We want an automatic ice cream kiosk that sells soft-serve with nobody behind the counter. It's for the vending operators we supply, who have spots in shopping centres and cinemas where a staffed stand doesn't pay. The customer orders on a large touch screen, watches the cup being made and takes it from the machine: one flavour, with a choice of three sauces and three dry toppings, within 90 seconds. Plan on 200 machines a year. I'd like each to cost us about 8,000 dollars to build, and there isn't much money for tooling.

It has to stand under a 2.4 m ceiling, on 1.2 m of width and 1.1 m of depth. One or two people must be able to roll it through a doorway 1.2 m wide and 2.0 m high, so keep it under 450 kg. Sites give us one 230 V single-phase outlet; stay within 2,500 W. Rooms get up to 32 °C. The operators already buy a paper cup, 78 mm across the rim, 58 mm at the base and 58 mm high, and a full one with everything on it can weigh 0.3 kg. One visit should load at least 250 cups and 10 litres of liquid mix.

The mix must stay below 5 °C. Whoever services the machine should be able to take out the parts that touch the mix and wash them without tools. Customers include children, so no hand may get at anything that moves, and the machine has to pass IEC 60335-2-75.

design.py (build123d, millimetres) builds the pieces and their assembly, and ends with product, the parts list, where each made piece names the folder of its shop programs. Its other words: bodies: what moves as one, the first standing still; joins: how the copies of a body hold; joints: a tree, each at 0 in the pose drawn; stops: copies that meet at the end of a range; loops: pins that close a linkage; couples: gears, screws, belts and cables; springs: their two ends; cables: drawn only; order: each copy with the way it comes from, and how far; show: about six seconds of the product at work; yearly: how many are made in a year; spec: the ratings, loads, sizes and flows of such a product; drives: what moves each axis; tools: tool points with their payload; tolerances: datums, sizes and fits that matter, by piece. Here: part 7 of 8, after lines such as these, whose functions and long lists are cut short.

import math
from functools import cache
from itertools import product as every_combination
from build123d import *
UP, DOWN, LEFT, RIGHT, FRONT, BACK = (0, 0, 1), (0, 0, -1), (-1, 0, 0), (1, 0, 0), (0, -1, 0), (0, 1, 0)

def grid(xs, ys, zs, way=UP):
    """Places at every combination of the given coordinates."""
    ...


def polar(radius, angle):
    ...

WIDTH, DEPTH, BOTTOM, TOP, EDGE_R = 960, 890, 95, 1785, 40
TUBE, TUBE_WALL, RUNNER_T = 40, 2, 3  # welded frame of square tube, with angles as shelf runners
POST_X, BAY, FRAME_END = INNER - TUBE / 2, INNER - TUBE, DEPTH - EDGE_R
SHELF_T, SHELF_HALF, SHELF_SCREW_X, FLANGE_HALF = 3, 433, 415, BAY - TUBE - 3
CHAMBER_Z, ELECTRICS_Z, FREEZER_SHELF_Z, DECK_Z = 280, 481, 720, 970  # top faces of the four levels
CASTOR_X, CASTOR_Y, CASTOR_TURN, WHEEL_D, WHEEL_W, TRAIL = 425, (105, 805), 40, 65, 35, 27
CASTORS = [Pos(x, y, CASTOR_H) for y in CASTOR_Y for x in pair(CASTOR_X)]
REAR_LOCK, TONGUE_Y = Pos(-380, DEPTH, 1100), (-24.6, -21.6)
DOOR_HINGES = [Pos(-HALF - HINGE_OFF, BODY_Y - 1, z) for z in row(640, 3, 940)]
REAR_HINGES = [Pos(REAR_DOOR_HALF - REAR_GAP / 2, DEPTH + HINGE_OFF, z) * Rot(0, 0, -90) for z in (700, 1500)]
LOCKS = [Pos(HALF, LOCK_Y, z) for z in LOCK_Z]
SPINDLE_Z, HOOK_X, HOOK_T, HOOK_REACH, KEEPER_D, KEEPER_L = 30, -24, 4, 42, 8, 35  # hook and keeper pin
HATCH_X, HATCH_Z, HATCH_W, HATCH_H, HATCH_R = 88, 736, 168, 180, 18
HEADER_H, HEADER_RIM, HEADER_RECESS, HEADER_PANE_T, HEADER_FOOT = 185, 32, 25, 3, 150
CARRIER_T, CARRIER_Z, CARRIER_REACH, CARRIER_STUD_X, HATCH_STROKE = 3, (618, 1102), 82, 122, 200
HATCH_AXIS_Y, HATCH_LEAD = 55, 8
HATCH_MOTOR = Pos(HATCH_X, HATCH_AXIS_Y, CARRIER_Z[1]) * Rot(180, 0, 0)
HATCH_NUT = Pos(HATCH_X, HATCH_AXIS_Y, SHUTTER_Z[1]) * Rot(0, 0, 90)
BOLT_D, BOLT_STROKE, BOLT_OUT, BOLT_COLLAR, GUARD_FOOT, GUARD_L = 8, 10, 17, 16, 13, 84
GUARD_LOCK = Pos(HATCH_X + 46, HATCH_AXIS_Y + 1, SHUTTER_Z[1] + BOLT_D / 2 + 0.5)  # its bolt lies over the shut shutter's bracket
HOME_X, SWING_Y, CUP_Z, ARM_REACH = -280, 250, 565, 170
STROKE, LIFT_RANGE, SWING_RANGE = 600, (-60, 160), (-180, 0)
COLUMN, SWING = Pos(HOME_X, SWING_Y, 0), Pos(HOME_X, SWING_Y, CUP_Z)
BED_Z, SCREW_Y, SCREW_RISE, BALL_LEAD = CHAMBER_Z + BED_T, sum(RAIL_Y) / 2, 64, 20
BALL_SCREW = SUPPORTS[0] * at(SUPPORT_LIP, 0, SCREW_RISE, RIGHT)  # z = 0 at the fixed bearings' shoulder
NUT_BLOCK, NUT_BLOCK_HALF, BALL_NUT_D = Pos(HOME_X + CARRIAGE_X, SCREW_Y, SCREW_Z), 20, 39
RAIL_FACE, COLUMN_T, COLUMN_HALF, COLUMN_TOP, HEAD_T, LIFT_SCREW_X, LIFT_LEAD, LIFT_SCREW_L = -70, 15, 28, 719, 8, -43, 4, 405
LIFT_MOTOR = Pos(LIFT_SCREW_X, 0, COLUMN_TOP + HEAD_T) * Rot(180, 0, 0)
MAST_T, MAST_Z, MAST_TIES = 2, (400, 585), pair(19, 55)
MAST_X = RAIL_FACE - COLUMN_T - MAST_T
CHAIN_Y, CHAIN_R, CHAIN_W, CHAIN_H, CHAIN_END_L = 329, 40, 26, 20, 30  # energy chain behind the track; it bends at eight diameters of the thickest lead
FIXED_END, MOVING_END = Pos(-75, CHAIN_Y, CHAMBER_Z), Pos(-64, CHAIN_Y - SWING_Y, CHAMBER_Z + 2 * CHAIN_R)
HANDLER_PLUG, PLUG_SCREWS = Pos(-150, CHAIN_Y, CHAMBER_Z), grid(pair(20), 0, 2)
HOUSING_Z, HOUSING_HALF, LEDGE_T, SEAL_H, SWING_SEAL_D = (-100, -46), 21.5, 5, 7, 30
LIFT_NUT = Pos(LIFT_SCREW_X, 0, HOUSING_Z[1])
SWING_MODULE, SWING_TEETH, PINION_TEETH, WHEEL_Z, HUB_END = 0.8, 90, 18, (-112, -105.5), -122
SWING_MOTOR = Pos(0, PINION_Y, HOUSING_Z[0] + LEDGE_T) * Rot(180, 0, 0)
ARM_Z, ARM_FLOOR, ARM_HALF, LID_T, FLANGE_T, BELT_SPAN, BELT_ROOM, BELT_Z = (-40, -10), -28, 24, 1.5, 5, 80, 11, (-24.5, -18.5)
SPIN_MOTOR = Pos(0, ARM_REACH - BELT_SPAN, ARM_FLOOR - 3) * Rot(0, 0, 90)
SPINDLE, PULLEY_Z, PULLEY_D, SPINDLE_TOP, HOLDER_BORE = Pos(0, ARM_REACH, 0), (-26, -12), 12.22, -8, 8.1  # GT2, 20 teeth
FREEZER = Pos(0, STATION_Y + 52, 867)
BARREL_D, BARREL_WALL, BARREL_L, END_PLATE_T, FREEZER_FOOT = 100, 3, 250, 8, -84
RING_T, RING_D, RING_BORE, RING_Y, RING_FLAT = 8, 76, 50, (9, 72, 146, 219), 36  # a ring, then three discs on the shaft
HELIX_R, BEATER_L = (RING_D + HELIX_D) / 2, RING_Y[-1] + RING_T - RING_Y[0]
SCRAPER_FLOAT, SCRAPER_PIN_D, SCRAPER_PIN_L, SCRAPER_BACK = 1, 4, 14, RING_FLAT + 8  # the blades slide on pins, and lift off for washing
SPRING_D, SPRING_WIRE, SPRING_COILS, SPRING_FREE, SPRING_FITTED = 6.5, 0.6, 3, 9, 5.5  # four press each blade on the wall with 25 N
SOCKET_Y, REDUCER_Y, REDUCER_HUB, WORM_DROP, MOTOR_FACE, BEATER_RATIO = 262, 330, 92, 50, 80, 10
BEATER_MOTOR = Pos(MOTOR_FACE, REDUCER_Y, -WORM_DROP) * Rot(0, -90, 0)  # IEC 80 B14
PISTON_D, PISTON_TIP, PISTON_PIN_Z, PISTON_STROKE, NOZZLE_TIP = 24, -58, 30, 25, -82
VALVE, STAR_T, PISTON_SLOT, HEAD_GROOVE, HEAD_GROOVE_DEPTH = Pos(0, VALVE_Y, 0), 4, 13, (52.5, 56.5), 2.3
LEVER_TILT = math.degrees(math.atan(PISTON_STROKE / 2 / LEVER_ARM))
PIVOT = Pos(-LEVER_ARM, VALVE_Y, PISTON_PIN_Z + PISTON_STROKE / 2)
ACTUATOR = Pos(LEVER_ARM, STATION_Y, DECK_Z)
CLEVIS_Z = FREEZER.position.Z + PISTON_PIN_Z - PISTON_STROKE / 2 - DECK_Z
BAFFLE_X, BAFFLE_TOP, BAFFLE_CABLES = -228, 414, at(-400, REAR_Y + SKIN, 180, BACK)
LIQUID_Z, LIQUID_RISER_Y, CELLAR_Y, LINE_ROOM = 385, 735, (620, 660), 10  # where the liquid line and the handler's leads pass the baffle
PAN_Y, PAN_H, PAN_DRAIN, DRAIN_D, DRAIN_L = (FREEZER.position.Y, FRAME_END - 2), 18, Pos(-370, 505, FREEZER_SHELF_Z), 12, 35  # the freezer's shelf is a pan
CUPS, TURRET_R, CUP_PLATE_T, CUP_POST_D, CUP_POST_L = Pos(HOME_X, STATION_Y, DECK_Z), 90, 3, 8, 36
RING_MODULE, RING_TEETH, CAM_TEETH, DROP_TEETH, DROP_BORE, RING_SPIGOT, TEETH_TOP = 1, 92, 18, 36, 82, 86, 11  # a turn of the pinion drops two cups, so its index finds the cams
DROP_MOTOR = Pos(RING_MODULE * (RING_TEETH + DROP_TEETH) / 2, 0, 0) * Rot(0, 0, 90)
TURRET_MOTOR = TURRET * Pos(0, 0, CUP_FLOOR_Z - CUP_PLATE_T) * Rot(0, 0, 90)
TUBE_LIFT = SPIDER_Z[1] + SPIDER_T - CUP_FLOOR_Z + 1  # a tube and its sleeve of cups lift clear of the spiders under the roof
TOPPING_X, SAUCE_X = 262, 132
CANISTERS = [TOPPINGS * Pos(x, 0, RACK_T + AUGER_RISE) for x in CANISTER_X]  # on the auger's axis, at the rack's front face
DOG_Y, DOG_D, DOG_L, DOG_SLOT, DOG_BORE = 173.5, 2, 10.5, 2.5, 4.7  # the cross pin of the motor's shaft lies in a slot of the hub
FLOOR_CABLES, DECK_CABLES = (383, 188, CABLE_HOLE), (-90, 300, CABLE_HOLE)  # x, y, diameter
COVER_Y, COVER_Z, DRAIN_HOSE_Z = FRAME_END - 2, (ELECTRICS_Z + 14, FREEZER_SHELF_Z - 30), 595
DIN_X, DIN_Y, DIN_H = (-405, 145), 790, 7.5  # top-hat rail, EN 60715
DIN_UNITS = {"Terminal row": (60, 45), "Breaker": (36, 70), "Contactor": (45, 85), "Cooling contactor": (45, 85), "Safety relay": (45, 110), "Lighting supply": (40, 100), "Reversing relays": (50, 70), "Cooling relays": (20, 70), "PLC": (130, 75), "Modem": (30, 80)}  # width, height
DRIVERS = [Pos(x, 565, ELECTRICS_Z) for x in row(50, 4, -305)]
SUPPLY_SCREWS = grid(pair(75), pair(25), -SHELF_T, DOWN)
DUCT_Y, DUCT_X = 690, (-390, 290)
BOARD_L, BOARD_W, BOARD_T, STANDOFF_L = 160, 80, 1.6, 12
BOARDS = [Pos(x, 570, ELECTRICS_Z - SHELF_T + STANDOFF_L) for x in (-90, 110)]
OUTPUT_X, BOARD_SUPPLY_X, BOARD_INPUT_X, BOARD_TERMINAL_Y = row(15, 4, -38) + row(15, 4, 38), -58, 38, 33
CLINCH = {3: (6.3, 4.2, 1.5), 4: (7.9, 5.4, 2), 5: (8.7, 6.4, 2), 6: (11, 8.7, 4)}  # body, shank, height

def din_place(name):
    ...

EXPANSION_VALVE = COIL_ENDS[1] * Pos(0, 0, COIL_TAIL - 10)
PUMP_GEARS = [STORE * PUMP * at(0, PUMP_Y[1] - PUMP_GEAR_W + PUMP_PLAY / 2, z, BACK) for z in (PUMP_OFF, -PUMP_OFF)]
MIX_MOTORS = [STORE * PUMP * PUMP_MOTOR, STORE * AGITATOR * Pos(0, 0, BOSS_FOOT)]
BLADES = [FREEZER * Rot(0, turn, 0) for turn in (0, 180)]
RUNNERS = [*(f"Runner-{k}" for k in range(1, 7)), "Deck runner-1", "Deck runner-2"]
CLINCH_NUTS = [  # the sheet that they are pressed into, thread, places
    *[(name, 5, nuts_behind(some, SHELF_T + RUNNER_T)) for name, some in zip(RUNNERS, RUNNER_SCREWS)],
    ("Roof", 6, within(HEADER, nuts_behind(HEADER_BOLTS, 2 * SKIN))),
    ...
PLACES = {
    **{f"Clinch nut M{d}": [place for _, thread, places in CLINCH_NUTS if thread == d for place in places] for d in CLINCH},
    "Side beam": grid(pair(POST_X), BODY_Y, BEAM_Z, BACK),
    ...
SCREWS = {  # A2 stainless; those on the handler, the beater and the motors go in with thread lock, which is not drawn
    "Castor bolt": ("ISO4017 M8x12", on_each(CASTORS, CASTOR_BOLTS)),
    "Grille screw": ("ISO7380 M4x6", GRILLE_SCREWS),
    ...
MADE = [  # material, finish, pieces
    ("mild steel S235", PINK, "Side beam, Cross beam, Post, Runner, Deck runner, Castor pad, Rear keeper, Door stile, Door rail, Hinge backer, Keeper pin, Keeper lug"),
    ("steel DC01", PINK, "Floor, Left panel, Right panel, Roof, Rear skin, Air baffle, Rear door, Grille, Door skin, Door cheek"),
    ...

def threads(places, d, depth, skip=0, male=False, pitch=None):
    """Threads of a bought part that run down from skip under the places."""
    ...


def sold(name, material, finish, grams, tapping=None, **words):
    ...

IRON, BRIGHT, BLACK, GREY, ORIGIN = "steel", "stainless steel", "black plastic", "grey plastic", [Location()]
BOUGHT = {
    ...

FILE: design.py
    "Sauce pump": sold("peristaltic pump 24 V 5 W, 100 ml/min", "ABS", "white plastic", 110),
    "Header lamp": sold("LED bar 300, white, 12 V 6 W", "aluminium", "white plastic", 70),
    "Chamber lamp": sold("LED bar 300, blue, 12 V 6 W", "aluminium", "#3040ff plastic", 70),
    "UV lamp": sold("UV-C LED bar 300, 24 V 6 W", "aluminium", "#b8a8ff plastic", 140),
    "Stop button": sold("emergency stop button 22 mm, 2 NC contacts", "PA6", "red plastic", 50, threads(ORIGIN, 22, 15, male=True, pitch=1)),
    "Button nut": sold("ring nut M22 x 1", "PA6", BLACK, 2, threads(grid(0, 0, 6), 22, 6, pitch=1)),
    "Mounting rail": sold("top-hat rail EN 60715 35 x 7.5, 550 long", IRON, "zinc steel", 190),
    "Terminal row": sold("clip-on terminal row, 10 ways, 24 A, with earth terminals and fuses", "PA6", GREY, 120),
    "Breaker": sold("clip-on residual-current breaker 2-pole 230 V 16 A 30 mA, type F", "PA6", "white plastic", 220),
    "Contactor": sold("clip-on contactor 3-pole 16 A, coil 24 V", "PA6", GREY, 350),
    "Cooling contactor": sold("clip-on contactor 2-pole 12 A, coil 24 V", "PA6", GREY, 330),
    "Safety relay": sold("clip-on configurable safety relay 24 V, 6 two-channel inputs, 3 safe outputs 8 A", "PA6", "yellow plastic", 330),
    "Lighting supply": sold("clip-on power supply 230 V to 12 V 60 W", "PC", GREY, 300),
    "Reversing relays": sold("clip-on relay module 24 V, four change-over contacts 10 A", "PA6", "blue plastic", 210),
    "Cooling relays": sold("clip-on relay module 24 V, three contacts 6 A", "PA6", "blue plastic", 90),
    "PLC": sold("clip-on PLC 24 V 6 W, 24 inputs with 3 counters, 4 analogue inputs, 32 outputs, 4 pulse trains, RS-485", "PC", "dark grey plastic", 550),
    "Modem": sold("clip-on 4G modem 24 V 4 W", "aluminium", "black paint", 150),
    "Cable duct": sold("wiring duct 40 x 25, 680 long", "PVC", GREY, 200),
    "Stepper driver": sold("stepper driver 24 V, to 4.2 A", "aluminium", "black paint", 230),
    "Inverter": sold("inverter 230 V single phase to three phase, 750 W 4.2 A", "PC", "dark grey plastic", 1100),
    "Power supply": sold("enclosed power supply 230 V to 24 V 350 W", "aluminium", "aluminium", 760, threads(SUPPLY_SCREWS, 4, 4, SHELF_T)),
}
PIECES = {**{name: {"folder": name.lower().replace(" ", "_"), "material": material, "finish": finish} for material, finish, names in MADE for name in names.split(", ")}, **BOUGHT}


def copies(names):
    """"Post" stands for all of its copies, "Post-2" for one, and "Post-1..3" for a run of them."""
    found = []
    for name in names.split(", "):
        piece, _, numbers = name.partition("-")
        first, _, last = numbers.partition("..")
        count = len(SCREWS[piece][1] if piece in SCREWS else PLACES.get(piece, ORIGIN))
        found += [f"{piece}-{k}" for k in range(int(first or 1), int(last or first or count) + 1)]
    return found


def nuts_in(sheet):
    """The self-clinching nuts of a sheet, each with the way that it looks."""
    found = {}
    for d in CLINCH:
        of_size = [(host, place) for host, thread, places in CLINCH_NUTS if thread == d for place in places]
        found.update({f"Clinch nut M{d}-{k}": tuple(round(v) for v in Plane(place).z_dir) for k, (host, place) in enumerate(of_size, 1) if host == sheet})
    return found


NUTS = {sheet: ", ".join(nuts_in(sheet)) for sheet, _, _ in CLINCH_NUTS}
BODIES = {
    "cabinet": "Floor",
    "door": "Door skin, Door cheek, Door stile, Door rail, Hinge backer, Keeper pin, Keeper lug, Hinge socket-1..3, Reveal, Light curtain, Clinch stud-1..9, Stud nut-1..9, Window pane, Window clamp, Window trim, Hatch frame, "
            "Weld stud-2, Earth lock washer-2, Earth lug-2, Stud nut-11, Monitor, Monitor screw, Computer, Computer screw, Bezel, Bezel post, Bezel screw, Door magnet-1, Weld stud-4..5, Stud nut-13..14, "
            "Hatch carrier, Carrier stud, Carrier nut, Shutter guide, Guide screw, Hatch motor, Hatch motor screw, Guard lock, Guard lock screw, Stop pin-3..4, Home switch-4, Switch nut-4, " + NUTS["Hatch carrier"],
    "guard bolt": "Guard bolt",
    "shutter": "Shutter, Sensing edge, Shutter bracket, Shutter screw, Hatch nut, Hatch nut screw, " + NUTS["Shutter bracket"],
    "hatch screw": "Hatch lead screw",
    "lower lock": "Lock spindle-1, Lock hook-1, Hook screw-1",
    "upper lock": "Lock spindle-2, Lock hook-2, Hook screw-2",
    "rear door": "Rear door, Hinge socket-4..5, Fan screen, Fan, Fan screw, Cam lock body, Cam lock nut, Weld stud-3, Earth lock washer-3, Earth lug-3, Stud nut-12, Clinch stud-10..11, Door magnet-2, Stud nut-15..16",
    "rear lock": "Cam lock barrel, Cam lock tongue, Tongue screw",
    "traverse screw": "Ball screw, Screw bearing inner, Screw spacer, Screw lock nut, Circlip, Coupling, Coupling set screw, Traverse rotor",
    "carriage": "Carriage, Track block, Block screw, Nut block, Nut block screw, Ball nut, Ball nut screw, Column, Column screw, Column head, Column head screw, Cable mast, Mast screw, Lift rail, Lift rail screw, Lift bush, Lift motor, Lift motor screw, Stop pin-1..2, Home switch-2, Switch nut-2, "
                "Chain end-2, Chain screw-3..4, " + NUTS["Cable mast"],
    "lift screw": "Lift lead screw",
    "lift": "Swing housing, Lift slider, Slider screw, Lift plate, Housing screw, Lift nut, Lift nut screw, Swing bearing outer, Swing seal, Swing motor, Swing motor screw, Home switch-3, Switch nut-3",
    "swing rotor": "Swing rotor, Swing pinion, Pinion set screw",
    "arm": "Arm, Swing shaft, Swing bearing inner, Swing wheel, Wheel set screw, Flag screw, Arm screw, Arm lid, Arm lid screw, Cup sensor, Cup sensor screw, Spin motor, Spin motor screw, Spin bearing outer, Belt",
    "spin rotor": "Spin rotor, Motor pulley, Motor pulley set screw",
    "holder": "Cup holder, Spindle, Spin bearing inner, Spindle shim, Spindle pulley, Spindle pulley set screw, Holder screw, Cup",
    "beater": "Beater shaft, Beater disc, Beater ring, Beater helix, Beater seal, Scraper pin, Scraper spring, Drive socket, Key, Socket washer, Socket bolt, Reducer wheel",
    **{f"scraper {k}": f"Scraper-{k}" for k in (1, 2)},
    "beater rotor": "Beater rotor, Reducer worm",
    "draw rod": "Actuator rod, Release pin",
    "draw lever": "Draw lever",
    "piston": "Piston, Valve seal-1, Nose seal, Piston pin",
    "pump": "Pump motor shaft, Pump drive gear",
    "pump idler": "Pump idler",
    "agitator": "Agitator motor shaft, Agitator hub, Agitator blade",
    "drop pinion": "Drop rotor, Drop pinion, Drop set screw",
    "drop ring": "Drop ring",
    "turret": "Turret rotor, Turret hub, Slewing table, Spider, Spider screw, Turret core",
    **{f"tube {k}": f"Cup tube-{k}, Tube collar-{k}" for k in (1, 2, 3, 4)},
    **{f"stack {k}": f"Cup stack-{k}" for k in (1, 2, 3)},
    **{f"cam {k}": f"Drop cam-{k}" for k in (1, 2, 3, 4)},
    **{f"auger {k}": f"Auger-{k}, Auger hub-{k}, Auger motor shaft-{k}" for k in (1, 2, 3)},
    **{f"castor {k}": fork for k, fork in enumerate(copies("Braked fork, Castor fork"), 1)},
    **{f"wheel {k}": f"Castor wheel-{k}" for k in (1, 2, 3, 4)},
}

JOINS = {  # each copy of the first list with each of the second; lists that start with = go in pairs
    "weld": [
        ("Floor", "Side beam-1, Side beam-3, Cross beam-1..2, Castor pad, Left panel, Right panel, Rear skin, Air baffle"), ("Roof", "Side beam-2, Side beam-4, Cross beam-3..4, Left panel, Right panel, Rear skin"),
        ("Side beam-1, Side beam-3", "Cross beam-1..2"), ("Side beam-2, Side beam-4", "Cross beam-3..4"), ("Side beam-1..2", "Post-1..3, Post-7"), ("Side beam-3..4", "Post-4..6"),
        ("Left panel", "Post-1..3, Post-7, Rear skin, Hinge pin-1..3"), ("Right panel", "Post-4..6, Rear skin"), ("Rear skin", "Hinge pin-4..5, Rear keeper, Weld stud-1"), ("Rear door", "Hinge socket-4..5, Weld stud-3"),
        ("Air baffle", "Post-2..3"), ("Runner-1", "Post-1..2"), ("Runner-2", "Post-4..5"), ("Runner-3, Runner-5", "Post-2..3"), ("Runner-4, Runner-6", "Post-5..6"), ("Deck runner-1", "Post-1..3"), ("Deck runner-2", "Post-4..6"),
        ("Door skin", "Door cheek, Door stile, Door rail, Reveal"), ("Door stile", "Door rail"), ("=Door stile", "Door cheek"), ("Door cheek-1", "Hinge socket-1..3, Hinge backer"), ("Door stile-1", "Hinge backer"), ("Door cheek-2", "Keeper pin"),
        ("=Keeper pin", "Keeper lug"), ("Door stile-2", "Keeper lug"), ("Door rail-1", "Weld stud-4..5"), ("Door rail-3", "Carrier stud-1, Carrier stud-3"), ("Door rail-4", "Carrier stud-2, Carrier stud-4, Weld stud-2"),
        ("Freezer shelf", "Pan end, Drain tube-1"), ("Drip tray", "Tray end, Drain tube-2"), ("Feed tube", "Feed plug"), ("Sauce plate", "Sauce tube"),
        ("Chamber floor", "Chamber liner"), ("Cup base", "Cup chute"), ("Freezer bed", "Front plate, Rear plate"), ("Freezing cylinder", "Front plate, Cylinder cap, Mix inlet"), ("Cylinder cap", "Rear plate"),
        ("Beater helix", "Beater ring, Beater disc"), ("Beater shaft", "Beater disc"), ("Store floor, Store side", "Store front, Store back"), ("Store floor", "Store side"), ("Tank body", "Tank front, Tank back, Tank collar, Agitator boss, Tank outlet"),
        ("Tank collar", "Tank front, Tank back"), ("Agitator hub", "Agitator blade"), ("=Auger hub", "Auger"), ("Funnel", "Funnel wall"), ("=Canister", "Spout")],
    "solder": [("Evaporator", "Freezing cylinder, Expansion valve"), ("Chill tube", "Tank body"), ("Cold sleeve", "Tank outlet, Tank body")],  # the valve is silver-brazed to the coil with a torch
    "glue": [
        ("Door skin", "Window trim, Hatch frame"), ("=Reveal", "Light curtain"), ("Shutter", "Sensing edge"), ("Bezel", "Bezel post"), ("Grille", "Insect screen"), ("Floor", "Floor screen"), ("Air baffle", "Air seal"),
        ("Header wrap", "Header rim, Header lamp"), ("=Header rim", "Header pane"), ("Sign board", "Sign banner, Sign tub, Lower swirl, Middle swirl, Upper swirl, Sign swoosh"),
        ("Left jacket", "Right jacket, Front plate"), ("Store floor", "Floor foam"), ("=Store side", "Side foam"), ("Store front", "Front foam"), ("Store back", "Back foam"), ("Store lid", "Lid foam"), ("Store floor", "Feed lagging"),
        ("Tank collar", "Store side, Store front, Store back, Lid gasket"), ("Spider", "Turret core"), ("=Cup tube", "Tube collar")],
    "press": [
        *NUTS.items(), ("Door skin", "Clinch stud-1..9"), ("Rear door", "Clinch stud-10..11"), ("Sign board", "Sign insert"), ("Electrics shelf", "Standoff"),
        ("Ball screw", "Screw bearing inner"), ("Track bed", "Dowel"), ("Carriage", "Lift bush"),
        ("Swing housing", "Swing bearing outer, Swing seal"), ("Swing shaft", "Swing bearing inner"), ("Arm", "Spin bearing outer"), ("Spindle", "Spin bearing inner"),
        ("Cylinder cap", "Beater bush"), ("Beater shaft", "Beater seal"), *[(host, f"Scraper pin-{k}, Scraper pin-{k + len(RING_Y)}") for k, host in enumerate(copies("Beater ring, Beater disc"), 1)],
        ("Piston", "Piston pin"), ("Pump body", "Idler pin, Mix seal-1, Pickup tube, Feed tube"), ("Agitator boss", "Mix seal-2"),
        ("Gland", "Level probe"), ("Mix hose", "Tank outlet, Mix inlet")],  # these three go on by hand, and a gland's cap nut or a hose clip then squeezes them tight
    "clamp": [
        ("Mix hose", "Hose clip"),
        ("Mounting rail", ", ".join(DIN_UNITS))],
    "snap": [("Actuator rod", "Release pin"), ("Header wrap", "Hole plug")],
    "rests": [("Chamber floor", "Drip tray"), ("Floor", "Waste bin"), ("Topping rack", "Canister"), ("=Canister", "Canister lid"), ("Deck", "Sauce bottle"), ("Cup holder", "Cup"), ("Agitator motor shaft", "Agitator blade"),
              ("Lid gasket", "Store lid")],  # the lid keeps dust out, and lets air in as the mix is drawn
}


def joined(first, second):
    return (zip if first[0] == "=" else every_combination)(copies(first.lstrip("=")), copies(second))


def joint(name, kind, on, moves, place, axis, span=None, **words):
    return {"name": name, "type": kind, "on": on, "moves": moves, "at": tuple(place.position), "axis": axis, **({"range": span} if span else {}), **words}


def spins(name, on, place, axis):
    """A body that turns all round on a hinge of its own name."""
    return joint(name, "hinge", on, name, place, axis)


AXLE = (*polar(1, CASTOR_TURN + 90), 0)
DOOR_SWING, LOCK_TURN = (-188, 0), (0, 90)
JOINTS = [
    joint("traverse", "slide", "cabinet", "carriage", NUT_BLOCK, RIGHT, (0, STROKE)),
    joint("lift", "slide", "carriage", "lift", SWING * LIFT_NUT, UP, LIFT_RANGE),
    joint("swing", "hinge", "lift", "arm", SWING * Pos(0, 0, HOUSING_Z[1]), UP, SWING_RANGE),
    joint("spin", "hinge", "arm", "holder", SWING * SPINDLE * Pos(0, 0, ARM_FLOOR), UP),
    spins("traverse screw", "cabinet", BALL_SCREW, RIGHT),
    spins("lift screw", "carriage", COLUMN * LIFT_MOTOR, UP),
    spins("swing rotor", "lift", SWING * SWING_MOTOR, UP),
    spins("spin rotor", "arm", SWING * SPIN_MOTOR, UP),
    joint("draw", "slide", "cabinet", "draw rod", ACTUATOR, UP, (0, 2 * PISTON_STROKE)),
    joint("draw lever", "hinge", "cabinet", "draw lever", FREEZER * PIVOT, FRONT, (0, 2 * LEVER_TILT)),
    joint("piston", "slide", "cabinet", "piston", FREEZER * VALVE, UP, (0, PISTON_STROKE)),
    spins("beater", "cabinet", FREEZER * Pos(0, BARREL_L, 0), BACK),
    *[joint(f"scraper {k}", "slide", "beater", f"scraper {k}", blade * Pos(0, RING_Y[0] + BEATER_L / 2, RING_FLAT), way, (-SCRAPER_FLOAT, 0)) for k, (blade, way) in enumerate(zip(BLADES, (UP, DOWN)), 1)],
    spins("beater rotor", "cabinet", FREEZER * BEATER_MOTOR, RIGHT),
    spins("pump", "cabinet", PUMP_GEARS[0], BACK),
    spins("pump idler", "cabinet", PUMP_GEARS[1], BACK),
    spins("agitator", "cabinet", MIX_MOTORS[1], UP),
    joint("cup drop", "hinge", "cabinet", "drop pinion", CUPS * DROP_MOTOR, UP),
    spins("drop ring", "cabinet", CUPS, UP),
    *[spins(f"cam {k}", "cabinet", cam, UP) for k, cam in enumerate(PLACES["Drop cam"], 1)],
    spins("turret", "cabinet", CUPS * TURRET_MOTOR, UP),
    *[joint(f"tube {k}", "slide", "turret", f"tube {k}", collar, UP, (0, TUBE_LIFT), comes_out=True) for k, collar in enumerate(PLACES["Tube collar"], 1)],
    *[joint(f"stack {k}", "slide", "turret", f"stack {k}", stack, UP, (0, TUBE_LIFT), loose=True) for k, stack in enumerate(PLACES["Cup stack"], 1)],  # each goes in and out with its tube
    *[spins(f"auger {k}", "cabinet", shaft, BACK) for k, shaft in enumerate(PLACES["Auger motor shaft"], 1)],
    *[joint(name, "hinge", "cabinet", name, lock * Pos(0, 0, SPINDLE_Z), RIGHT, LOCK_TURN, holds_by=[f"Lock spindle-{k}", f"Lock case-{k}"]) for k, (name, lock) in enumerate(zip(("lower lock", "upper lock"), LOCKS), 1)],  # the handle swings out and turns with the spindle
    joint("door", "hinge", "cabinet", "door", DOOR_HINGES[1], UP, DOOR_SWING, after={"lower lock": 90, "upper lock": 90}, lifts_off=True),
    joint("guard lock", "slide", "door", "guard bolt", GUARD_LOCK, RIGHT, (0, BOLT_STROKE)),
    joint("hatch", "slide", "door", "shutter", HATCH_NUT, UP, (0, HATCH_STROKE), after={"guard lock": BOLT_STROKE}),
    spins("hatch screw", "door", HATCH_MOTOR, UP),
    joint("rear door", "hinge", "cabinet", "rear door", REAR_HINGES[0], UP, DOOR_SWING, after={"rear lock": 90}, lifts_off=True),
    joint("rear lock", "hinge", "rear door", "rear lock", REAR_LOCK, FRONT, LOCK_TURN, holds_by=["Cam lock barrel-1", "Cam lock body-1"]),
    *[spins(f"castor {k}", "cabinet", castor, UP) for k, castor in enumerate(CASTORS, 1)],
    *[spins(f"wheel {k}", f"castor {k}", wheel, AXLE) for k, wheel in enumerate(PLACES["Castor wheel"], 1)],  # the front pair's pedals lock wheel and swivel
]


def couple(follows, drive, ratio, between, **words):
    return {"follows": follows, "drive": drive, "ratio": ratio, "between": copies(between), **words}


COUPLES = [
    couple("traverse screw", "traverse", -360 / BALL_LEAD, "Ball screw, Ball nut", unit=True),
    couple("lift screw", "lift", -360 / LIFT_LEAD, "Lift lead screw, Lift nut", unit=True),
    couple("hatch screw", "hatch", -360 / HATCH_LEAD, "Hatch lead screw, Hatch nut", unit=True),
    couple("swing rotor", "swing", -SWING_TEETH / PINION_TEETH, "Swing pinion, Swing wheel"),
    couple("spin rotor", "spin", 1, "Motor pulley, Spindle pulley", belt="Belt-1"),
    couple("beater rotor", "beater", BEATER_RATIO, "Reducer worm, Reducer wheel", unit=True),
    couple("pump idler", "pump", -1, "Pump idler, Pump drive gear"),
    couple("drop ring", "cup drop", -DROP_TEETH / RING_TEETH, "Drop ring, Drop pinion"),
    *[couple(f"cam {k}", "drop ring", -RING_TEETH / CAM_TEETH, f"Drop cam-{k}, Drop ring") for k in (1, 2, 3, 4)],
]
LEVER_WAY = (math.cos(math.radians(LEVER_TILT)), 0, -math.sin(math.radians(LEVER_TILT)))
LOOPS = [{"type": "slot", "between": ["draw lever", body], "at": tuple(pin.position), "axis": FRONT, "along": LEVER_WAY}
         for body, pin in (("draw rod", ACTUATOR * Pos(0, 0, CLEVIS_Z)), ("piston", FREEZER * VALVE * Pos(0, 0, PISTON_PIN_Z)))]
SPRINGS = [{"copy": f"Scraper spring-{k + 1}", "from": ["beater", tuple(seat.position)], "to": [f"scraper {k // len(RING_Y) + 1}", tuple((seat * Pos(0, 0, SPRING_FITTED)).position)]} for k, seat in enumerate(PLACES["Scraper spring"])]
STOPS = [{"joint": name, "at": value, "between": copies(between)} for name, value, between in [
    ("traverse", 0, "Carriage, Buffer-2"), ("traverse", STROKE, "Carriage, Buffer-1"), ("lift", LIFT_RANGE[0], "Lift slider, Stop pin-1"), ("lift", LIFT_RANGE[1], "Lift slider, Stop pin-2"),
    ("hatch", 0, "Shutter, Stop pin-3"), ("hatch", HATCH_STROKE, "Shutter, Stop pin-4"), ("draw", 0, "Actuator rod, Actuator"), ("draw", 2 * PISTON_STROKE, "Actuator rod, Actuator"),
    ("guard lock", 0, "Guard bolt, Guard lock"), ("guard lock", BOLT_STROKE, "Guard bolt, Guard lock"), ("rear door", 0, "Rear door, Rear keeper"),
    *[(f"scraper {k}", value, f"Scraper-{k}, {stop}") for k in (1, 2) for value, stop in ((0, "Freezing cylinder"), (-SCRAPER_FLOAT, "Beater ring"))]]]
DRIVES = [{"joint": name, "by": copies(by), "rated": rated, "peak": peak, "speed": speed} for name, by, rated, peak, speed in [
    ("traverse", "Traverse motor, Traverse rotor", 200, 330, 200),
    ("lift", "Lift motor, Lift lead screw", 120, 290, 60),
    ("swing", "Swing motor, Swing rotor", 2, 2.6, 90),
    ("spin", "Spin motor, Spin rotor", 0.2, 0.5, 360),
    ("draw", "Actuator, Actuator rod", 200, 250, 30),
    ("hatch", "Hatch motor, Hatch lead screw", 25, 90, 80),
    ("guard lock", "Guard lock, Guard bolt", 8, 15, 100),
    ("beater", "Beater motor, Beater rotor", 42, 84, 840),
    ("pump", "Pump motor, Pump motor shaft", 0.3, 0.8, 1800),
    ("agitator", "Agitator motor, Agitator motor shaft", 0.8, 2, 600),
    ("cup drop", "Drop motor, Drop rotor", 0.7, 1.5, 180),
    ("turret", "Turret motor, Turret rotor", 3.5, 7, 60),
    *[(f"auger {k}", f"Auger motor-{k}, Auger motor shaft-{k}", 0.3, 0.7, 360) for k in (1, 2, 3)]]]


def put(names, way=None, travel=80, **words):
    """One step of assembly; a name with @ is a group."""
    return {"put": [names] if names[0] == "@" else copies(names), **({"from": way, "travel": travel} if way else {}), **words}


def guide(names, *moves):
    return put(names, path=moves)


def drive_in(names, *approach):
    """Screws go in along their own axes; approach leads on from there to the outside."""
    ways = {}
    for copy in copies(names):
        piece, _, number = copy.partition("-")
        size, places = SCREWS[piece]
        way = Plane(places[int(number) - 1]).z_dir
        ways.setdefault((tuple(round(v, 4) for v in way), int(size.split("x")[-1]) + 2), []).append(copy)
    return [{"put": found, "path": [tuple(travel * v for v in way), *approach]} for (way, travel), found in ways.items()]


def group(name, *steps):
    return {"group": name, "steps": list(steps)}


def each(names, way, travel=80):
    """One step a name, for pieces that touch each other."""
    return [put(name, way, travel) for name in names.split(", ")]


def nutted(sheet):
    """A sheet, and its nuts pressed in."""
    nuts = nuts_in(sheet)
    return [put(sheet), *(put(", ".join(name for name in nuts if nuts[name] == way), way, 10) for way in sorted(set(nuts.values())))]


def earthed(k, *moves):
    """Washer, lug and nut on an earth stud."""
    return [guide(name, *moves) for name in (f"Earth lock washer-{k}", f"Earth lug-{k}", f"Stud nut-{9 + k}")]


CABINET_STEPS = [
    put("Floor"), put("Side beam-1, Side beam-3", UP), put("Cross beam-1..2", UP), put("Post", UP), put("Side beam-2, Side beam-4", UP), put("Cross beam-3..4", UP),
    guide("Air baffle", (0, 0, 80), (100, 0, 0), (0, 500, 0)), *[group(f"runner {k}", *nutted(name)) for k, name in enumerate(RUNNERS)], *[put(f"@runner {k}", LEFT if k % 2 else RIGHT) for k in range(len(RUNNERS))], group("roof", *nutted("Roof")), put("@roof", UP),
    group("rear skin", *nutted("Rear skin"), put("Weld stud-1, Rear keeper", FRONT), put("Hinge pin-4..5", BACK)), put("@rear skin", BACK), put("Left panel", LEFT), put("Right panel", RIGHT),
    put("Castor pad", DOWN), put("Hinge pin-1..3", LEFT), *earthed(1, (0, -27, 0), (100, 0, 0), (0, 100, 0)), guide("Skin grommet-2", (0, -450, 0)),
    put("Castor plate, Braked fork, Castor fork, Castor wheel", DOWN), *drive_in("Castor bolt"),
    guide("Floor screen-1", (0, 0, 60), (0, 30, 0), (335, 0, 0), (0, -900, 0)), guide("Floor screen-2", (0, 0, 60), (0, -900, 0)),
    guide("Air seal", (100, 0, 0), (0, 0, 45), (0, -900, 0)),
    guide("Condenser, Compressor", (5, 0, 0), (0, 0, 45), (0, -900, 0)), *drive_in("Condenser bolt-1..2", (0, 30, 0), (0, 0, 150), (0, 100, 0)), *drive_in("Condenser bolt-3..4", (0, -20, 0), (0, 0, 40), (0, -500, 0)), put("Condenser nut", DOWN, 20),
    group("grille", put("Grille"), put("Insect screen", FRONT)), put("@grille", BACK), put("Mains inlet", BACK), *drive_in("Grille screw, Inlet screw"),
    group("rear door", put("Rear door"), put("Clinch stud-10..11", BACK, 20), put("Hinge socket-4..5", BACK), put("Weld stud-3", FRONT), *each("Door magnet-2, Stud nut-15..16", FRONT),
          *earthed(3, (0, -30, 0)), *each("Fan screen, Fan", FRONT), *drive_in("Fan screw"), put("Cam lock body, Cam lock barrel", BACK), put("Cam lock nut", FRONT)),
    put("@rear door", path=[(0, 0, 40), (0, 100, 0)], turn={"at": tuple(REAR_HINGES[0].position), "axis": UP, "angle": -100}), put("Cam lock tongue", FRONT, 900), *drive_in("Tongue screw", (0, -900, 0)),
]
ELECTRICS_STEPS = [
    group("electrics", *nutted("Electrics shelf"), put("Standoff", DOWN, 20), put("Mounting rail, Cable duct", UP), *drive_in("Mounting rail screw"), *[guide(name, (DIN_X[1] + 5 - din_place(name).position.X, 0, 0), (0, 0, 150)) for name in DIN_UNITS],
          put("Stepper driver, Inverter, Power supply, Output board", UP), *drive_in("Driver screw, Supply screw, Board screw"), put("Electrics cover", BACK), *drive_in("Cover screw")),
    put("@electrics", FRONT, 900), *drive_in("Electrics shelf screw"),
]

FREEZER_STEPS = [
    group("freezer shelf", *nutted("Freezer shelf"), put("Pan end", UP), put("Drain tube-1", DOWN)), group("drip tray", put("Drip tray"), put("Tray end-1", RIGHT), put("Tray end-2", LEFT), put("Drain tube-2", DOWN)),
    group("freezer", put("Freezing cylinder"), put("Evaporator", FRONT, 250), put("Front plate", FRONT), put("Cylinder cap", BACK), put("Rear plate", BACK), put("Freezer bed", DOWN), put("Mix inlet", UP),
          put("Left jacket", LEFT, 120), put("Right jacket", RIGHT), put("Expansion valve", tuple(Plane(EXPANSION_VALVE).z_dir), 20), put("Barrel sensor", BACK, 30), put("Reducer spigot", BACK), put("Beater bush", FRONT, 280), put("Stud-1..4", FRONT, 20),
          group("drive shaft", put("Drive socket"), put("Key", UP)),
          group("beater drive", put("Reducer case, Reducer wheel, Reducer worm, Beater motor, Beater rotor"), put("@drive shaft", FRONT, 120), put("Socket washer", BACK), *drive_in("Socket bolt")),
          put("@beater drive", BACK, 200), *drive_in("Reducer bolt"), put("@freezer shelf", DOWN), *drive_in("Freezer bolt-1..3", (0, 0, 10), (-250, 0, 0)), *drive_in("Freezer bolt-4..5", (0, 0, 10), (250, 0, 0)), *drive_in("Freezer bolt-6", (0, -110, 0), (0, 0, 10), (250, 0, 0)), put("Solenoid valve, Suction regulator", UP), *drive_in("Solenoid screw")),
    put("@freezer", FRONT, 900), *drive_in("Freezer shelf screw"),
    group("chamber", *nutted("Chamber floor"), put("Chamber liner", UP), put("Cable grommet-1", UP, 10), put("Handler plug, Chain end-1", UP, 30), *drive_in("Plug screw, Chain screw-1..2"), put("Door switch-1", FRONT), *drive_in("Door switch screw-1..2")),
    guide("@chamber", (0, 0, 0.5), (0, -500, 0)), *drive_in("Chamber screw"), guide("@drip tray", (0, 0, DRAIN_L + 1), (0, -450, 0)), guide("Waste bin", (0, 0, TUBE + 1), (0, -450, 0)),
    group("beater", put("Beater shaft"), put("Beater disc-2", FRONT, 100), put("Beater disc-1", FRONT), put("Beater disc-3", BACK), put("Beater helix-1", RIGHT), put("Beater helix-2", LEFT), put("Beater ring", FRONT, 130),
          *each("Scraper pin-1..4, Scraper spring-1..4, Scraper-1", UP, 20), *each("Scraper pin-5..8, Scraper spring-5..8, Scraper-2", DOWN, 20), put("Beater seal", BACK)),
    put("@beater", FRONT, 750),
    group("piston", put("Piston"), put("Valve seal-1, Nose seal", in_place="opened"), put("Draw lever", UP), put("Piston pin", FRONT, 25), put("Pivot post", BACK, 20)),
    group("nozzle", put("Nozzle"), put("Valve seal-2", in_place="opened")),
    group("head", put("Dispensing head"), put("Head seal", BACK), put("Relief valve-2", FRONT, 20), put("@nozzle", DOWN), put("@piston", UP), put("Pivot washer", FRONT, 40), *drive_in("Nozzle screw, Pivot screw")),
    put("@head", FRONT, 450), put("Hand nut-1..4", FRONT, 25),
]
HANDLER_STEPS = [
    group("arm", put("Arm"), put("Spin bearing inner-1, Spin bearing outer-1", UP), put("Spin bearing inner-2, Spin bearing outer-2", UP), put("Spindle", DOWN), put("Spindle shim", UP), put("Spin motor, Spin rotor", DOWN), *drive_in("Spin motor screw"),
          put("Motor pulley, Spindle pulley", UP), *drive_in("Motor pulley set screw, Spindle pulley set screw", (ARM_HALF, 0, 0)), put("Belt", in_place="wound"), put("Swing shaft", DOWN), *drive_in("Arm screw"), put("Arm lid", UP), *drive_in("Arm lid screw"), put("Cup sensor, Cup holder", UP), *drive_in("Cup sensor screw, Holder screw")),  # the belt goes on together with its pulleys
    group("swing wheel", put("Swing wheel"), *drive_in("Flag screw")),
    group("swing", put("Swing housing"), put("Swing bearing inner-1, Swing bearing outer-1", DOWN), put("Swing bearing inner-2, Swing bearing outer-2", UP), put("Swing seal", UP), put("Home switch-3", UP), put("Switch nut-3", UP),
          put("Lift plate", LEFT), *drive_in("Housing screw"), put("Swing motor, Swing rotor", UP), *drive_in("Swing motor screw"), put("Swing pinion", DOWN), *drive_in("Pinion set screw"),
          put("@arm", UP, 100), put("@swing wheel", DOWN), *drive_in("Wheel set screw")),
    group("mast", *nutted("Cable mast"), put("Chain end-2", UP, 10), *drive_in("Chain screw-3..4", (60, 0, 0))),
    group("carriage", put("Carriage"), put("Nut block, Column, Lift bush", UP), *drive_in("Nut block screw, Column screw"), put("Lift rail", RIGHT), *drive_in("Lift rail screw"), put("Lift slider", UP, 320),
          put("Stop pin-1..2", RIGHT, 10), put("Home switch-2", LEFT), put("Switch nut-2", LEFT), put("Column head", UP), put("@mast", LEFT), *drive_in("Column head screw, Mast screw")),
    group("handler", put("Track bed"), put("Dowel-7..8", UP, 20), put("Track rail", UP), *drive_in("Rail screw"), put("Track block", LEFT, 100), put("@carriage", UP), *drive_in("Block screw"), put("Ball screw, Ball nut", RIGHT, 110), *drive_in("Ball nut screw"),
          *[group(f"support {k}", put(f"Screw support-{k}"), put(f"Buffer-{k}", way, 10)) for k, way in ((1, LEFT), (2, RIGHT))], put("@support 1", RIGHT), put("@support 2", LEFT), put("Dowel-1..4", DOWN, 20), *drive_in("Support screw-1..4"),
          put("Screw bearing inner-1, Screw bearing outer-1", RIGHT), put("Screw bearing inner-2, Screw bearing outer-2", RIGHT), put("Screw bearing inner-3, Screw bearing outer-3", LEFT), put("Circlip", in_place="opened"),
          put("Bearing cap", RIGHT), *drive_in("Bearing cap screw"), *each("Screw spacer, Screw lock nut, Coupling, Home switch-1, Switch nut-1, Motor mount", RIGHT), put("Dowel-5..6", DOWN, 20), *drive_in("Support screw-5..6"), put("Traverse motor, Traverse rotor", RIGHT), *drive_in("Traverse motor screw, Coupling set screw"),
          put("@swing", RIGHT), *drive_in("Slider screw"), put("Lift motor, Lift lead screw, Lift nut", UP, 420), *drive_in("Lift motor screw"), *drive_in("Lift nut screw-1", (0, -100, 0)), *drive_in("Lift nut screw-2", (0, 100, 0))),
    guide("@handler", (0, 0, 5), (0, -480, 0)), *drive_in("Bed screw", (0, 0, 100), (0, -250, 0)), guide("Track hood", (0, 0, 3), (0, -2, 0), (0, 0, 45), (0, -200, 0)), *drive_in("Hood screw"), guide("Cup", (0, 0, 50), (0, -480, 0)),
]
STORE_STEPS = [
    group("tank", put("Tank body"), put("Tank front", FRONT), put("Tank back", BACK), put("Tank collar", UP, 30), put("Tank outlet", DOWN), put("Chill tube", DOWN, 260), put("Agitator boss", DOWN), put("Cold sleeve", DOWN, 150),
          put("Gland", UP, 30), put("Gland nut", DOWN, 30), put("Level probe", DOWN, 60), put("Lid gasket", UP)),
    group("pump drive", put("Pump mount"), put("Pump motor, Pump motor shaft", FRONT), *drive_in("Pump motor screw")),
    group("pump", put("Pump body"), put("Mix seal-1", FRONT), put("Idler pin, Pump seal", BACK), put("Pickup tube", DOWN)),
    group("pump cover", put("Pump cover"), put("Relief valve-1, Air jet", BACK, 20)), group("feed", put("Feed tube"), put("Feed plug", DOWN, 40), put("Feed seal", in_place="opened"), put("Duckbill", UP, 20)),
    group("lid", put("Store lid"), put("Lid foam", UP)),
    group("agitator", put("Agitator hub"), put("Agitator blade", UP)),
    group("cold store", put("Store floor"), put("Store side", UP), put("Store front", FRONT), put("Store back", BACK), *each("Floor foam, Side foam, Front foam, Back foam", UP, 320), put("@tank", UP, 450),
          put("Agitator motor, Agitator motor shaft", DOWN, 60), *drive_in("Agitator motor screw"),
          put("Mix seal-2", UP), put("@agitator", UP), put("@pump drive", FRONT), *drive_in("Pump mount screw", (0, 0, 60)), put("Stud-5..6", BACK, 20), put("Pump shim", BACK, 50), put("Pump gasket", BACK, 50),
          put("@feed", UP, 320), put("@pump", BACK, 50, aside={name: (0, 0, -12) for name in copies("Feed tube, Feed plug, Feed seal, Duckbill")}),
          *each("Pump drive gear, Pump idler, @pump cover, Hand nut-5..6", BACK, 25), *each("Mix hose, Hose clip-1, Hose clip-2, Feed lagging", DOWN, 160), put("@lid", UP)),
]
DECK_STEPS = [
    group("cup floor", put("Cup floor"), put("Turret motor, Turret rotor", DOWN), *drive_in("Turret motor screw"), put("Slewing ring, Slewing table", UP), *drive_in("Slewing ring screw")),
    *[group(f"tube {k}", put(f"Cup tube-{k}"), put(f"Tube collar-{k}", DOWN, 200), *[put(f"Cup stack-{k - 1}", UP, 570)] * (k > 1)) for k in (1, 2, 3, 4)],
    group("cup base", put("Cup base"), put("Cup chute", DOWN)),
    group("cup unit", put("@cup base"), put("Drop motor, Drop rotor", DOWN), *drive_in("Drop motor screw"), put("Drop pinion", UP), *drive_in("Drop set screw"), put("Cup post", UP), *drive_in("Lower post screw"),
          *each("Drop ring, Drop cam, @cup floor", UP), *drive_in("Upper post screw"),
          *each("Turret hub, Spider-1", UP), *drive_in("Spider screw"), *each("Turret core, Spider-2", UP)),
    *[group(f"auger {k}", put(f"Auger hub-{k}"), put(f"Auger-{k}", FRONT)) for k in (1, 2, 3)],
    *[group(f"canister {k}", put(f"Canister-{k}"), put(f"Spout-{k}", FRONT, 20), put(f"@auger {k}", FRONT, 210), put(f"Flap-{k}", FRONT, 20), *drive_in(f"Flap screw-{k}")) for k in (1, 2, 3)],
    group("funnel", put("Funnel wall-1"), put("Funnel", FRONT), put("Funnel wall-2", FRONT)),
    *STORE_STEPS,
    group("topping rack", *nutted("Topping rack")), group("sauce tubes", put("Sauce plate"), put("Sauce tube", DOWN, 40)),
    group("deck", *nutted("Deck"), put("Cable grommet-2", UP, 10), put("Chamber lamp, UV lamp", DOWN), put("Stop button", FRONT), put("Button nut", BACK), put("Door switch-2", BACK), *drive_in("Door switch screw-3..4"), put("@cup unit", UP, 200), put("@cold store", UP), *each("@topping rack, @funnel, @sauce tubes", UP, 200),
          *drive_in("Lamp screw, Cup base screw, Store screw, Topping rack screw, Funnel screw, Sauce plate screw"), put("Auger motor, Auger motor shaft", BACK, 25), *drive_in("Auger motor screw"),
          group("sauces", *nutted("Sauce rack"), put("Sauce pump", BACK), *drive_in("Sauce pump screw")), put("@sauces", UP), *drive_in("Sauce rack screw"), put("Sauce bottle", UP, 120)),
    guide("@deck", (0, 0, 32), (0, -850, 0)), *drive_in("Deck screw", (0, 0, 650), (0, -800, 0)), guide("Actuator, Actuator rod", (0, 0, 150), (0, -450, 0)), *drive_in("Actuator screw", (0, 0, 160), (0, -450, 0)), put("Release pin", FRONT, 20),
    *[guide(f"@tube {k}", (0, 0, TUBE_LIFT), (0, -500, 0)) for k in (1, 2, 4, 3)],
    *[put(f"@canister {k}", path=[(0, -8, 0), (0, 0, 300), (0, -650, 0)], turn={"at": tuple((axis * Pos(0, DOG_Y, 0)).position), "axis": RIGHT, "angle": -1}) for k, axis in enumerate(CANISTERS, 1)],
    guide("Canister lid", (0, 0, 60), (0, -650, 0)),
]
DOOR_STEPS = [
    put("Lock case, Lock handle, Lock spindle", RIGHT), *drive_in("Lock screw"), put("Lock hook", LEFT, 10), *drive_in("Hook screw"),
    group("shutter", *nutted("Shutter bracket"), put("Shutter", FRONT), *drive_in("Shutter screw"), put("Sensing edge", DOWN, 20)),
    group("hatch", *nutted("Hatch carrier"), put("Stop pin-3..4", BACK, 10), put("@shutter", BACK), put("Shutter guide-1", LEFT), put("Shutter guide-2", RIGHT), *drive_in("Guide screw"), put("Hatch motor, Hatch lead screw, Hatch nut", UP, 260),
          *drive_in("Hatch motor screw, Hatch nut screw"), put("Home switch-4", UP), put("Switch nut-4", UP), put("Guard lock, Guard bolt", BACK), *drive_in("Guard lock screw")),
    group("bezel", put("Bezel"), put("Bezel post", BACK)),
    group("door", put("Door skin"), put("Clinch stud-1..9", FRONT, 20), put("Door stile", BACK), put("Door rail", BACK), put("Weld stud-2, Weld stud-4..5, Carrier stud", BACK), put("Door cheek-1", LEFT), put("Door cheek-2", RIGHT), put("Hinge backer", BACK), put("Hinge socket-1..3", LEFT), put("Keeper pin", LEFT), put("Keeper lug", LEFT),
          *earthed(2, (0, 60, 0)), *each("Reveal-1, Reveal-2, Window pane, Window clamp, Stud nut-1..9", BACK),
          guide("Light curtain-1", (-3, 0, 0), (0, 60, 0)), guide("Light curtain-2", (3, 0, 0), (0, 60, 0)), *each("Hatch frame, Window trim, Monitor, @bezel", FRONT), put("Computer", BACK),
          *drive_in("Monitor screw, Computer screw, Bezel screw"), *each("@hatch, Carrier nut, Door magnet-1, Stud nut-13..14", BACK)),
    guide("@door", (0, 0, 40), (0, -200, 0)), put("Skin grommet-1", UP, 10),
    group("sign", put("Sign board"), put("Sign insert", BACK, 10), put("Sign banner, Sign tub, Lower swirl, Middle swirl, Upper swirl, Sign swoosh", FRONT)),
    group("header", put("Header wrap"), put("Header lamp", DOWN, 20), put("@sign", FRONT), *drive_in("Sign screw"), put("Header pane-1", LEFT), put("Header pane-2", RIGHT), put("Header rim-1", LEFT), put("Header rim-2", RIGHT)),
    put("@header", UP), *drive_in("Header bolt", (0, 0, HEADER_H)), put("Hole plug", UP),
]

CUP_TURN = 360 * CAM_TEETH / DROP_TEETH  # of the drop pinion, for one cup
SHOW = [
    {"move": {"lift": LIFT_RANGE[1], "beater": 180, "agitator": 180}, "seconds": 0.6},
    {"move": {"cup drop": CUP_TURN}, "seconds": 0.4},
    {"move": {"lift": 60, "traverse": -HOME_X}, "seconds": 0.7},
    {"move": {"lift": LIFT_RANGE[1], "draw": 2 * PISTON_STROKE}, "seconds": 0.4},
    {"move": {"lift": 80, "spin": -720, "beater": 900, "pump": 720, "agitator": 720}, "seconds": 1, "steady": True},
    {"move": {"draw": 0, "traverse": SAUCE_X - HOME_X}, "seconds": 0.4},
    {"move": {"traverse": TOPPING_X - HOME_X}, "seconds": 0.4},
    {"move": {"auger 2": 720, "spin": -1080, "turret": 90}, "seconds": 0.6, "steady": True},
    {"move": {"traverse": HATCH_X - HOME_X, "lift": 90}, "seconds": 0.5},
    {"move": {"swing": SWING_RANGE[0]}, "seconds": 0.8},
    {"move": {"guard lock": BOLT_STROKE}, "seconds": 0.2},
    {"move": {"hatch": HATCH_STROKE}, "seconds": 0.8},
]


def lead(d, *runs, finish="black rubber"):
    """A cable by its corners, each rounded to four diameters; a run that isn't on the cabinet starts with its body."""
    through = []
    for run in runs:
        body, corners = (run[0], run[1:]) if isinstance(run[0], str) else ("cabinet", run)
        points = [Vector(corner) for corner in corners]
        legs = [b - a for a, b in zip(points, points[1:])]
        marks = [(points[0], legs[0])]
        for k, (point, before, after) in enumerate(zip(points[1:], legs, legs[1:])):
            reach = min(4 * d * math.tan(math.radians(before.get_angle(after)) / 2), before.length / (2 if k else 1), after.length / (2 if k < len(legs) - 2 else 1))
            marks += [(point - before.normalized() * reach, before), (point + after.normalized() * reach, after)]
        marks.append((points[-1], legs[-1]))
        through += [[body, tuple(point), tuple(way.normalized())] for k, (point, way) in enumerate(marks) if k == 0 or (point - marks[k - 1][0]).length > 0.5]
    return {"d": d, "finish": finish, "through": through}


def spot(place, x=0, y=0, z=0):
    return tuple((place * Pos(x, y, z)).position)


def terminal(name, share=0.5, side=-1):
    width, height = DIN_UNITS[name]
    return spot(din_place(name), share * width, 35 * side, 0.7 * height)


def driver(k, y):
    return spot(DRIVERS[k], 0, y, 76)


def output(board, k):
    return spot(BOARDS[board], OUTPUT_X[k], BOARD_TERMINAL_Y, BOARD_T)


def plc(k):
    return terminal("PLC", (k + 0.5) / 14, 1)


def wired(d, start, end, lane, finish="grey rubber"):
    """From terminal to terminal through the duct."""
    y, z = DUCT_Y - 12 + 8 * (lane % 4), ELECTRICS_Z + 6 + 5 * (lane // 4)
    down = [[p, (p[0], p[1], p[2] + 30), (p[0], y, p[2] + 30), (min(p[0], DUCT_X[1] - 10), y, z)] for p in (start, end)]
    return lead(d, down[0] + down[1][::-1], finish=finish)


def bridged(d, start, end, finish="brown rubber"):
    return lead(d, [start, (*start[:2], LOFT_Z), (*end[:2], LOFT_Z), end], finish=finish)


def encoder(start, k):
    """The encoder's cores part from a motor's cable over its output terminal, and end at a counter of the PLC."""
    return lead(3, [(*start[:2], LOFT_Z - 45), (start[0], start[1] + 30, LOFT_Z - 5 * k + 20), (*plc(k)[:2], LOFT_Z - 5 * k + 30), plc(k)], finish="grey rubber")


def riser(start, x, top):
    """From the electrics over their cover, and up behind the shelves."""
    z = COVER_Z[1] + 8 + abs(x) % 9
    return [start, (*start[:2], z), (x, COVER_Y - 20, z), (x, RISER_Y, z), (x, RISER_Y, top)]


def corridor(start, lane):
    """Over the deck, between the cup unit and the cold store."""
    z = DECK_Z + 30 + 5 * lane
    return riser(start, -200 + 6 * lane, z) + [(-134, 780, z), (-134, 470, z), (-100, 400, z)]


def cellar(start, side, lane):
    """Down beside the shelves and forward under the chamber, on the left through the baffle."""
    across, up = polar(5, 60 * lane)
    x, y, z, near = side * POST_X, CELLAR_Y[0] + 8 * lane, BAFFLE_CABLES.position.Z + up, across - side * BAFFLE_CABLES.position.X
    return [start, (*start[:2], LOFT_Z + 8 * lane), (x, y, LOFT_Z + 8 * lane), (x, y, z), (near, y - 80, z), (near, 400, z)]


def chain_run(dy=0, dz=0):
    """The energy chain's lower run from its fixed end, and its upper run up to the moving end."""
    fixed, moving, z = FIXED_END.position, (COLUMN * MOVING_END).position, CHAIN_H / 2 + 1
    return ([(x, CHAIN_Y + dy, fixed.Z + z + dz) for x in (fixed.X + CHAIN_END_L / 2, moving.X + STROKE / 2 + CHAIN_END_L)],
            [(moving.X + x, CHAIN_Y + dy, moving.Z + z - dz) for x in (CHAIN_END_L + 20, CHAIN_END_L / 2)])


def to_carriage(d, start, lane, corners, *further):
    """Two leads: one to the socket in the chamber's floor, one from its plug through the energy chain."""
    dy, dz = 5.2 * (lane % 3 - 1), 5.2 * (lane // 3 - 0.5)
    way, (lower, upper), y = cellar(start, -1, lane), chain_run(dy, dz), MAST_LANE + 5 * (lane - 2.5)
    socket = spot(HANDLER_PLUG, dz, dy, -22)
    return [lead(d, way + [(*socket[:2], way[-1][2]), socket]),
            lead(d, [(HANDLER_PLUG.position.X + 12, *lower[0][1:]), lower[1]],
                 ["carriage", upper[0], (CABLE_MAST, *upper[0][1:]), (CABLE_MAST, y, MAST_Z[0] + 30), *[(CABLE_MAST, y, c) if isinstance(c, (int, float)) else c for c in corners]], *further)]


def to_lift(d, start, lane, corners, *further):
    x, y = HOME_X - 35, MAST_LANE + 5 * (lane - 2.5)
    return to_carriage(d, start, lane, [CUP_Z + 60], ["lift", (x, y, CUP_Z - 30), (x, y, corners[0][2]), *corners], *further)


def to_door(d, start, lane, corners, finish="black rubber", further=()):
    """Under the roof to the hinge, where it hangs in a loop that is long enough for the open door."""
    x, z = -422 + 7 * lane, TOP - 95
    return lead(d, riser(start, -340 + 8 * lane, z) + [(x, 780, z), (x, 105, z), (x, 105, z - 340), (x, 70, z - 340)],
                ["door", (x, 40, z - 300), (x, 40, z - 100), (x + 50, 40, z - 100), (x + 50, 40, corners[0][2]), *corners], *further, finish=finish)


def to_rear_door(d, start, x, corners, finish="black rubber"):
    """Up the hinge side, and over to the door in a hanging loop."""
    z = corners[0][2]
    return lead(d, riser(start, x, z - 60) + [(x - 26, RISER_Y, z - 60), (x - 26, RISER_Y, z - 160)], ["rear door", (x - 52, DEPTH - 14, z - 160), (x - 52, DEPTH - 14, z), *corners], finish=finish)


def to_lamps(start, lane, corners):
    x, y, _ = DECK_CABLES
    way = corridor(start, lane)
    return lead(3, way + [(x + 4 * (lane - 4), y, way[-1][2]), (x + 4 * (lane - 4), y, corners[0][2]), *corners])


LOFT_Z, RISER_Y, CABLE_MAST, MAST_LANE, UNDER_SHAFT = ELECTRICS_Z + 150, DEPTH - 24, HOME_X + MAST_X - 14, SWING_Y + sum(MAST_TIES) / 2, HUB_END - 30
LIQUID_Y, COPPER, HOSE = DEPTH - 33, "copper", "white rubber"
SUCTION_TEE, BEHIND = (-345, 775, 890), DEPTH - 28
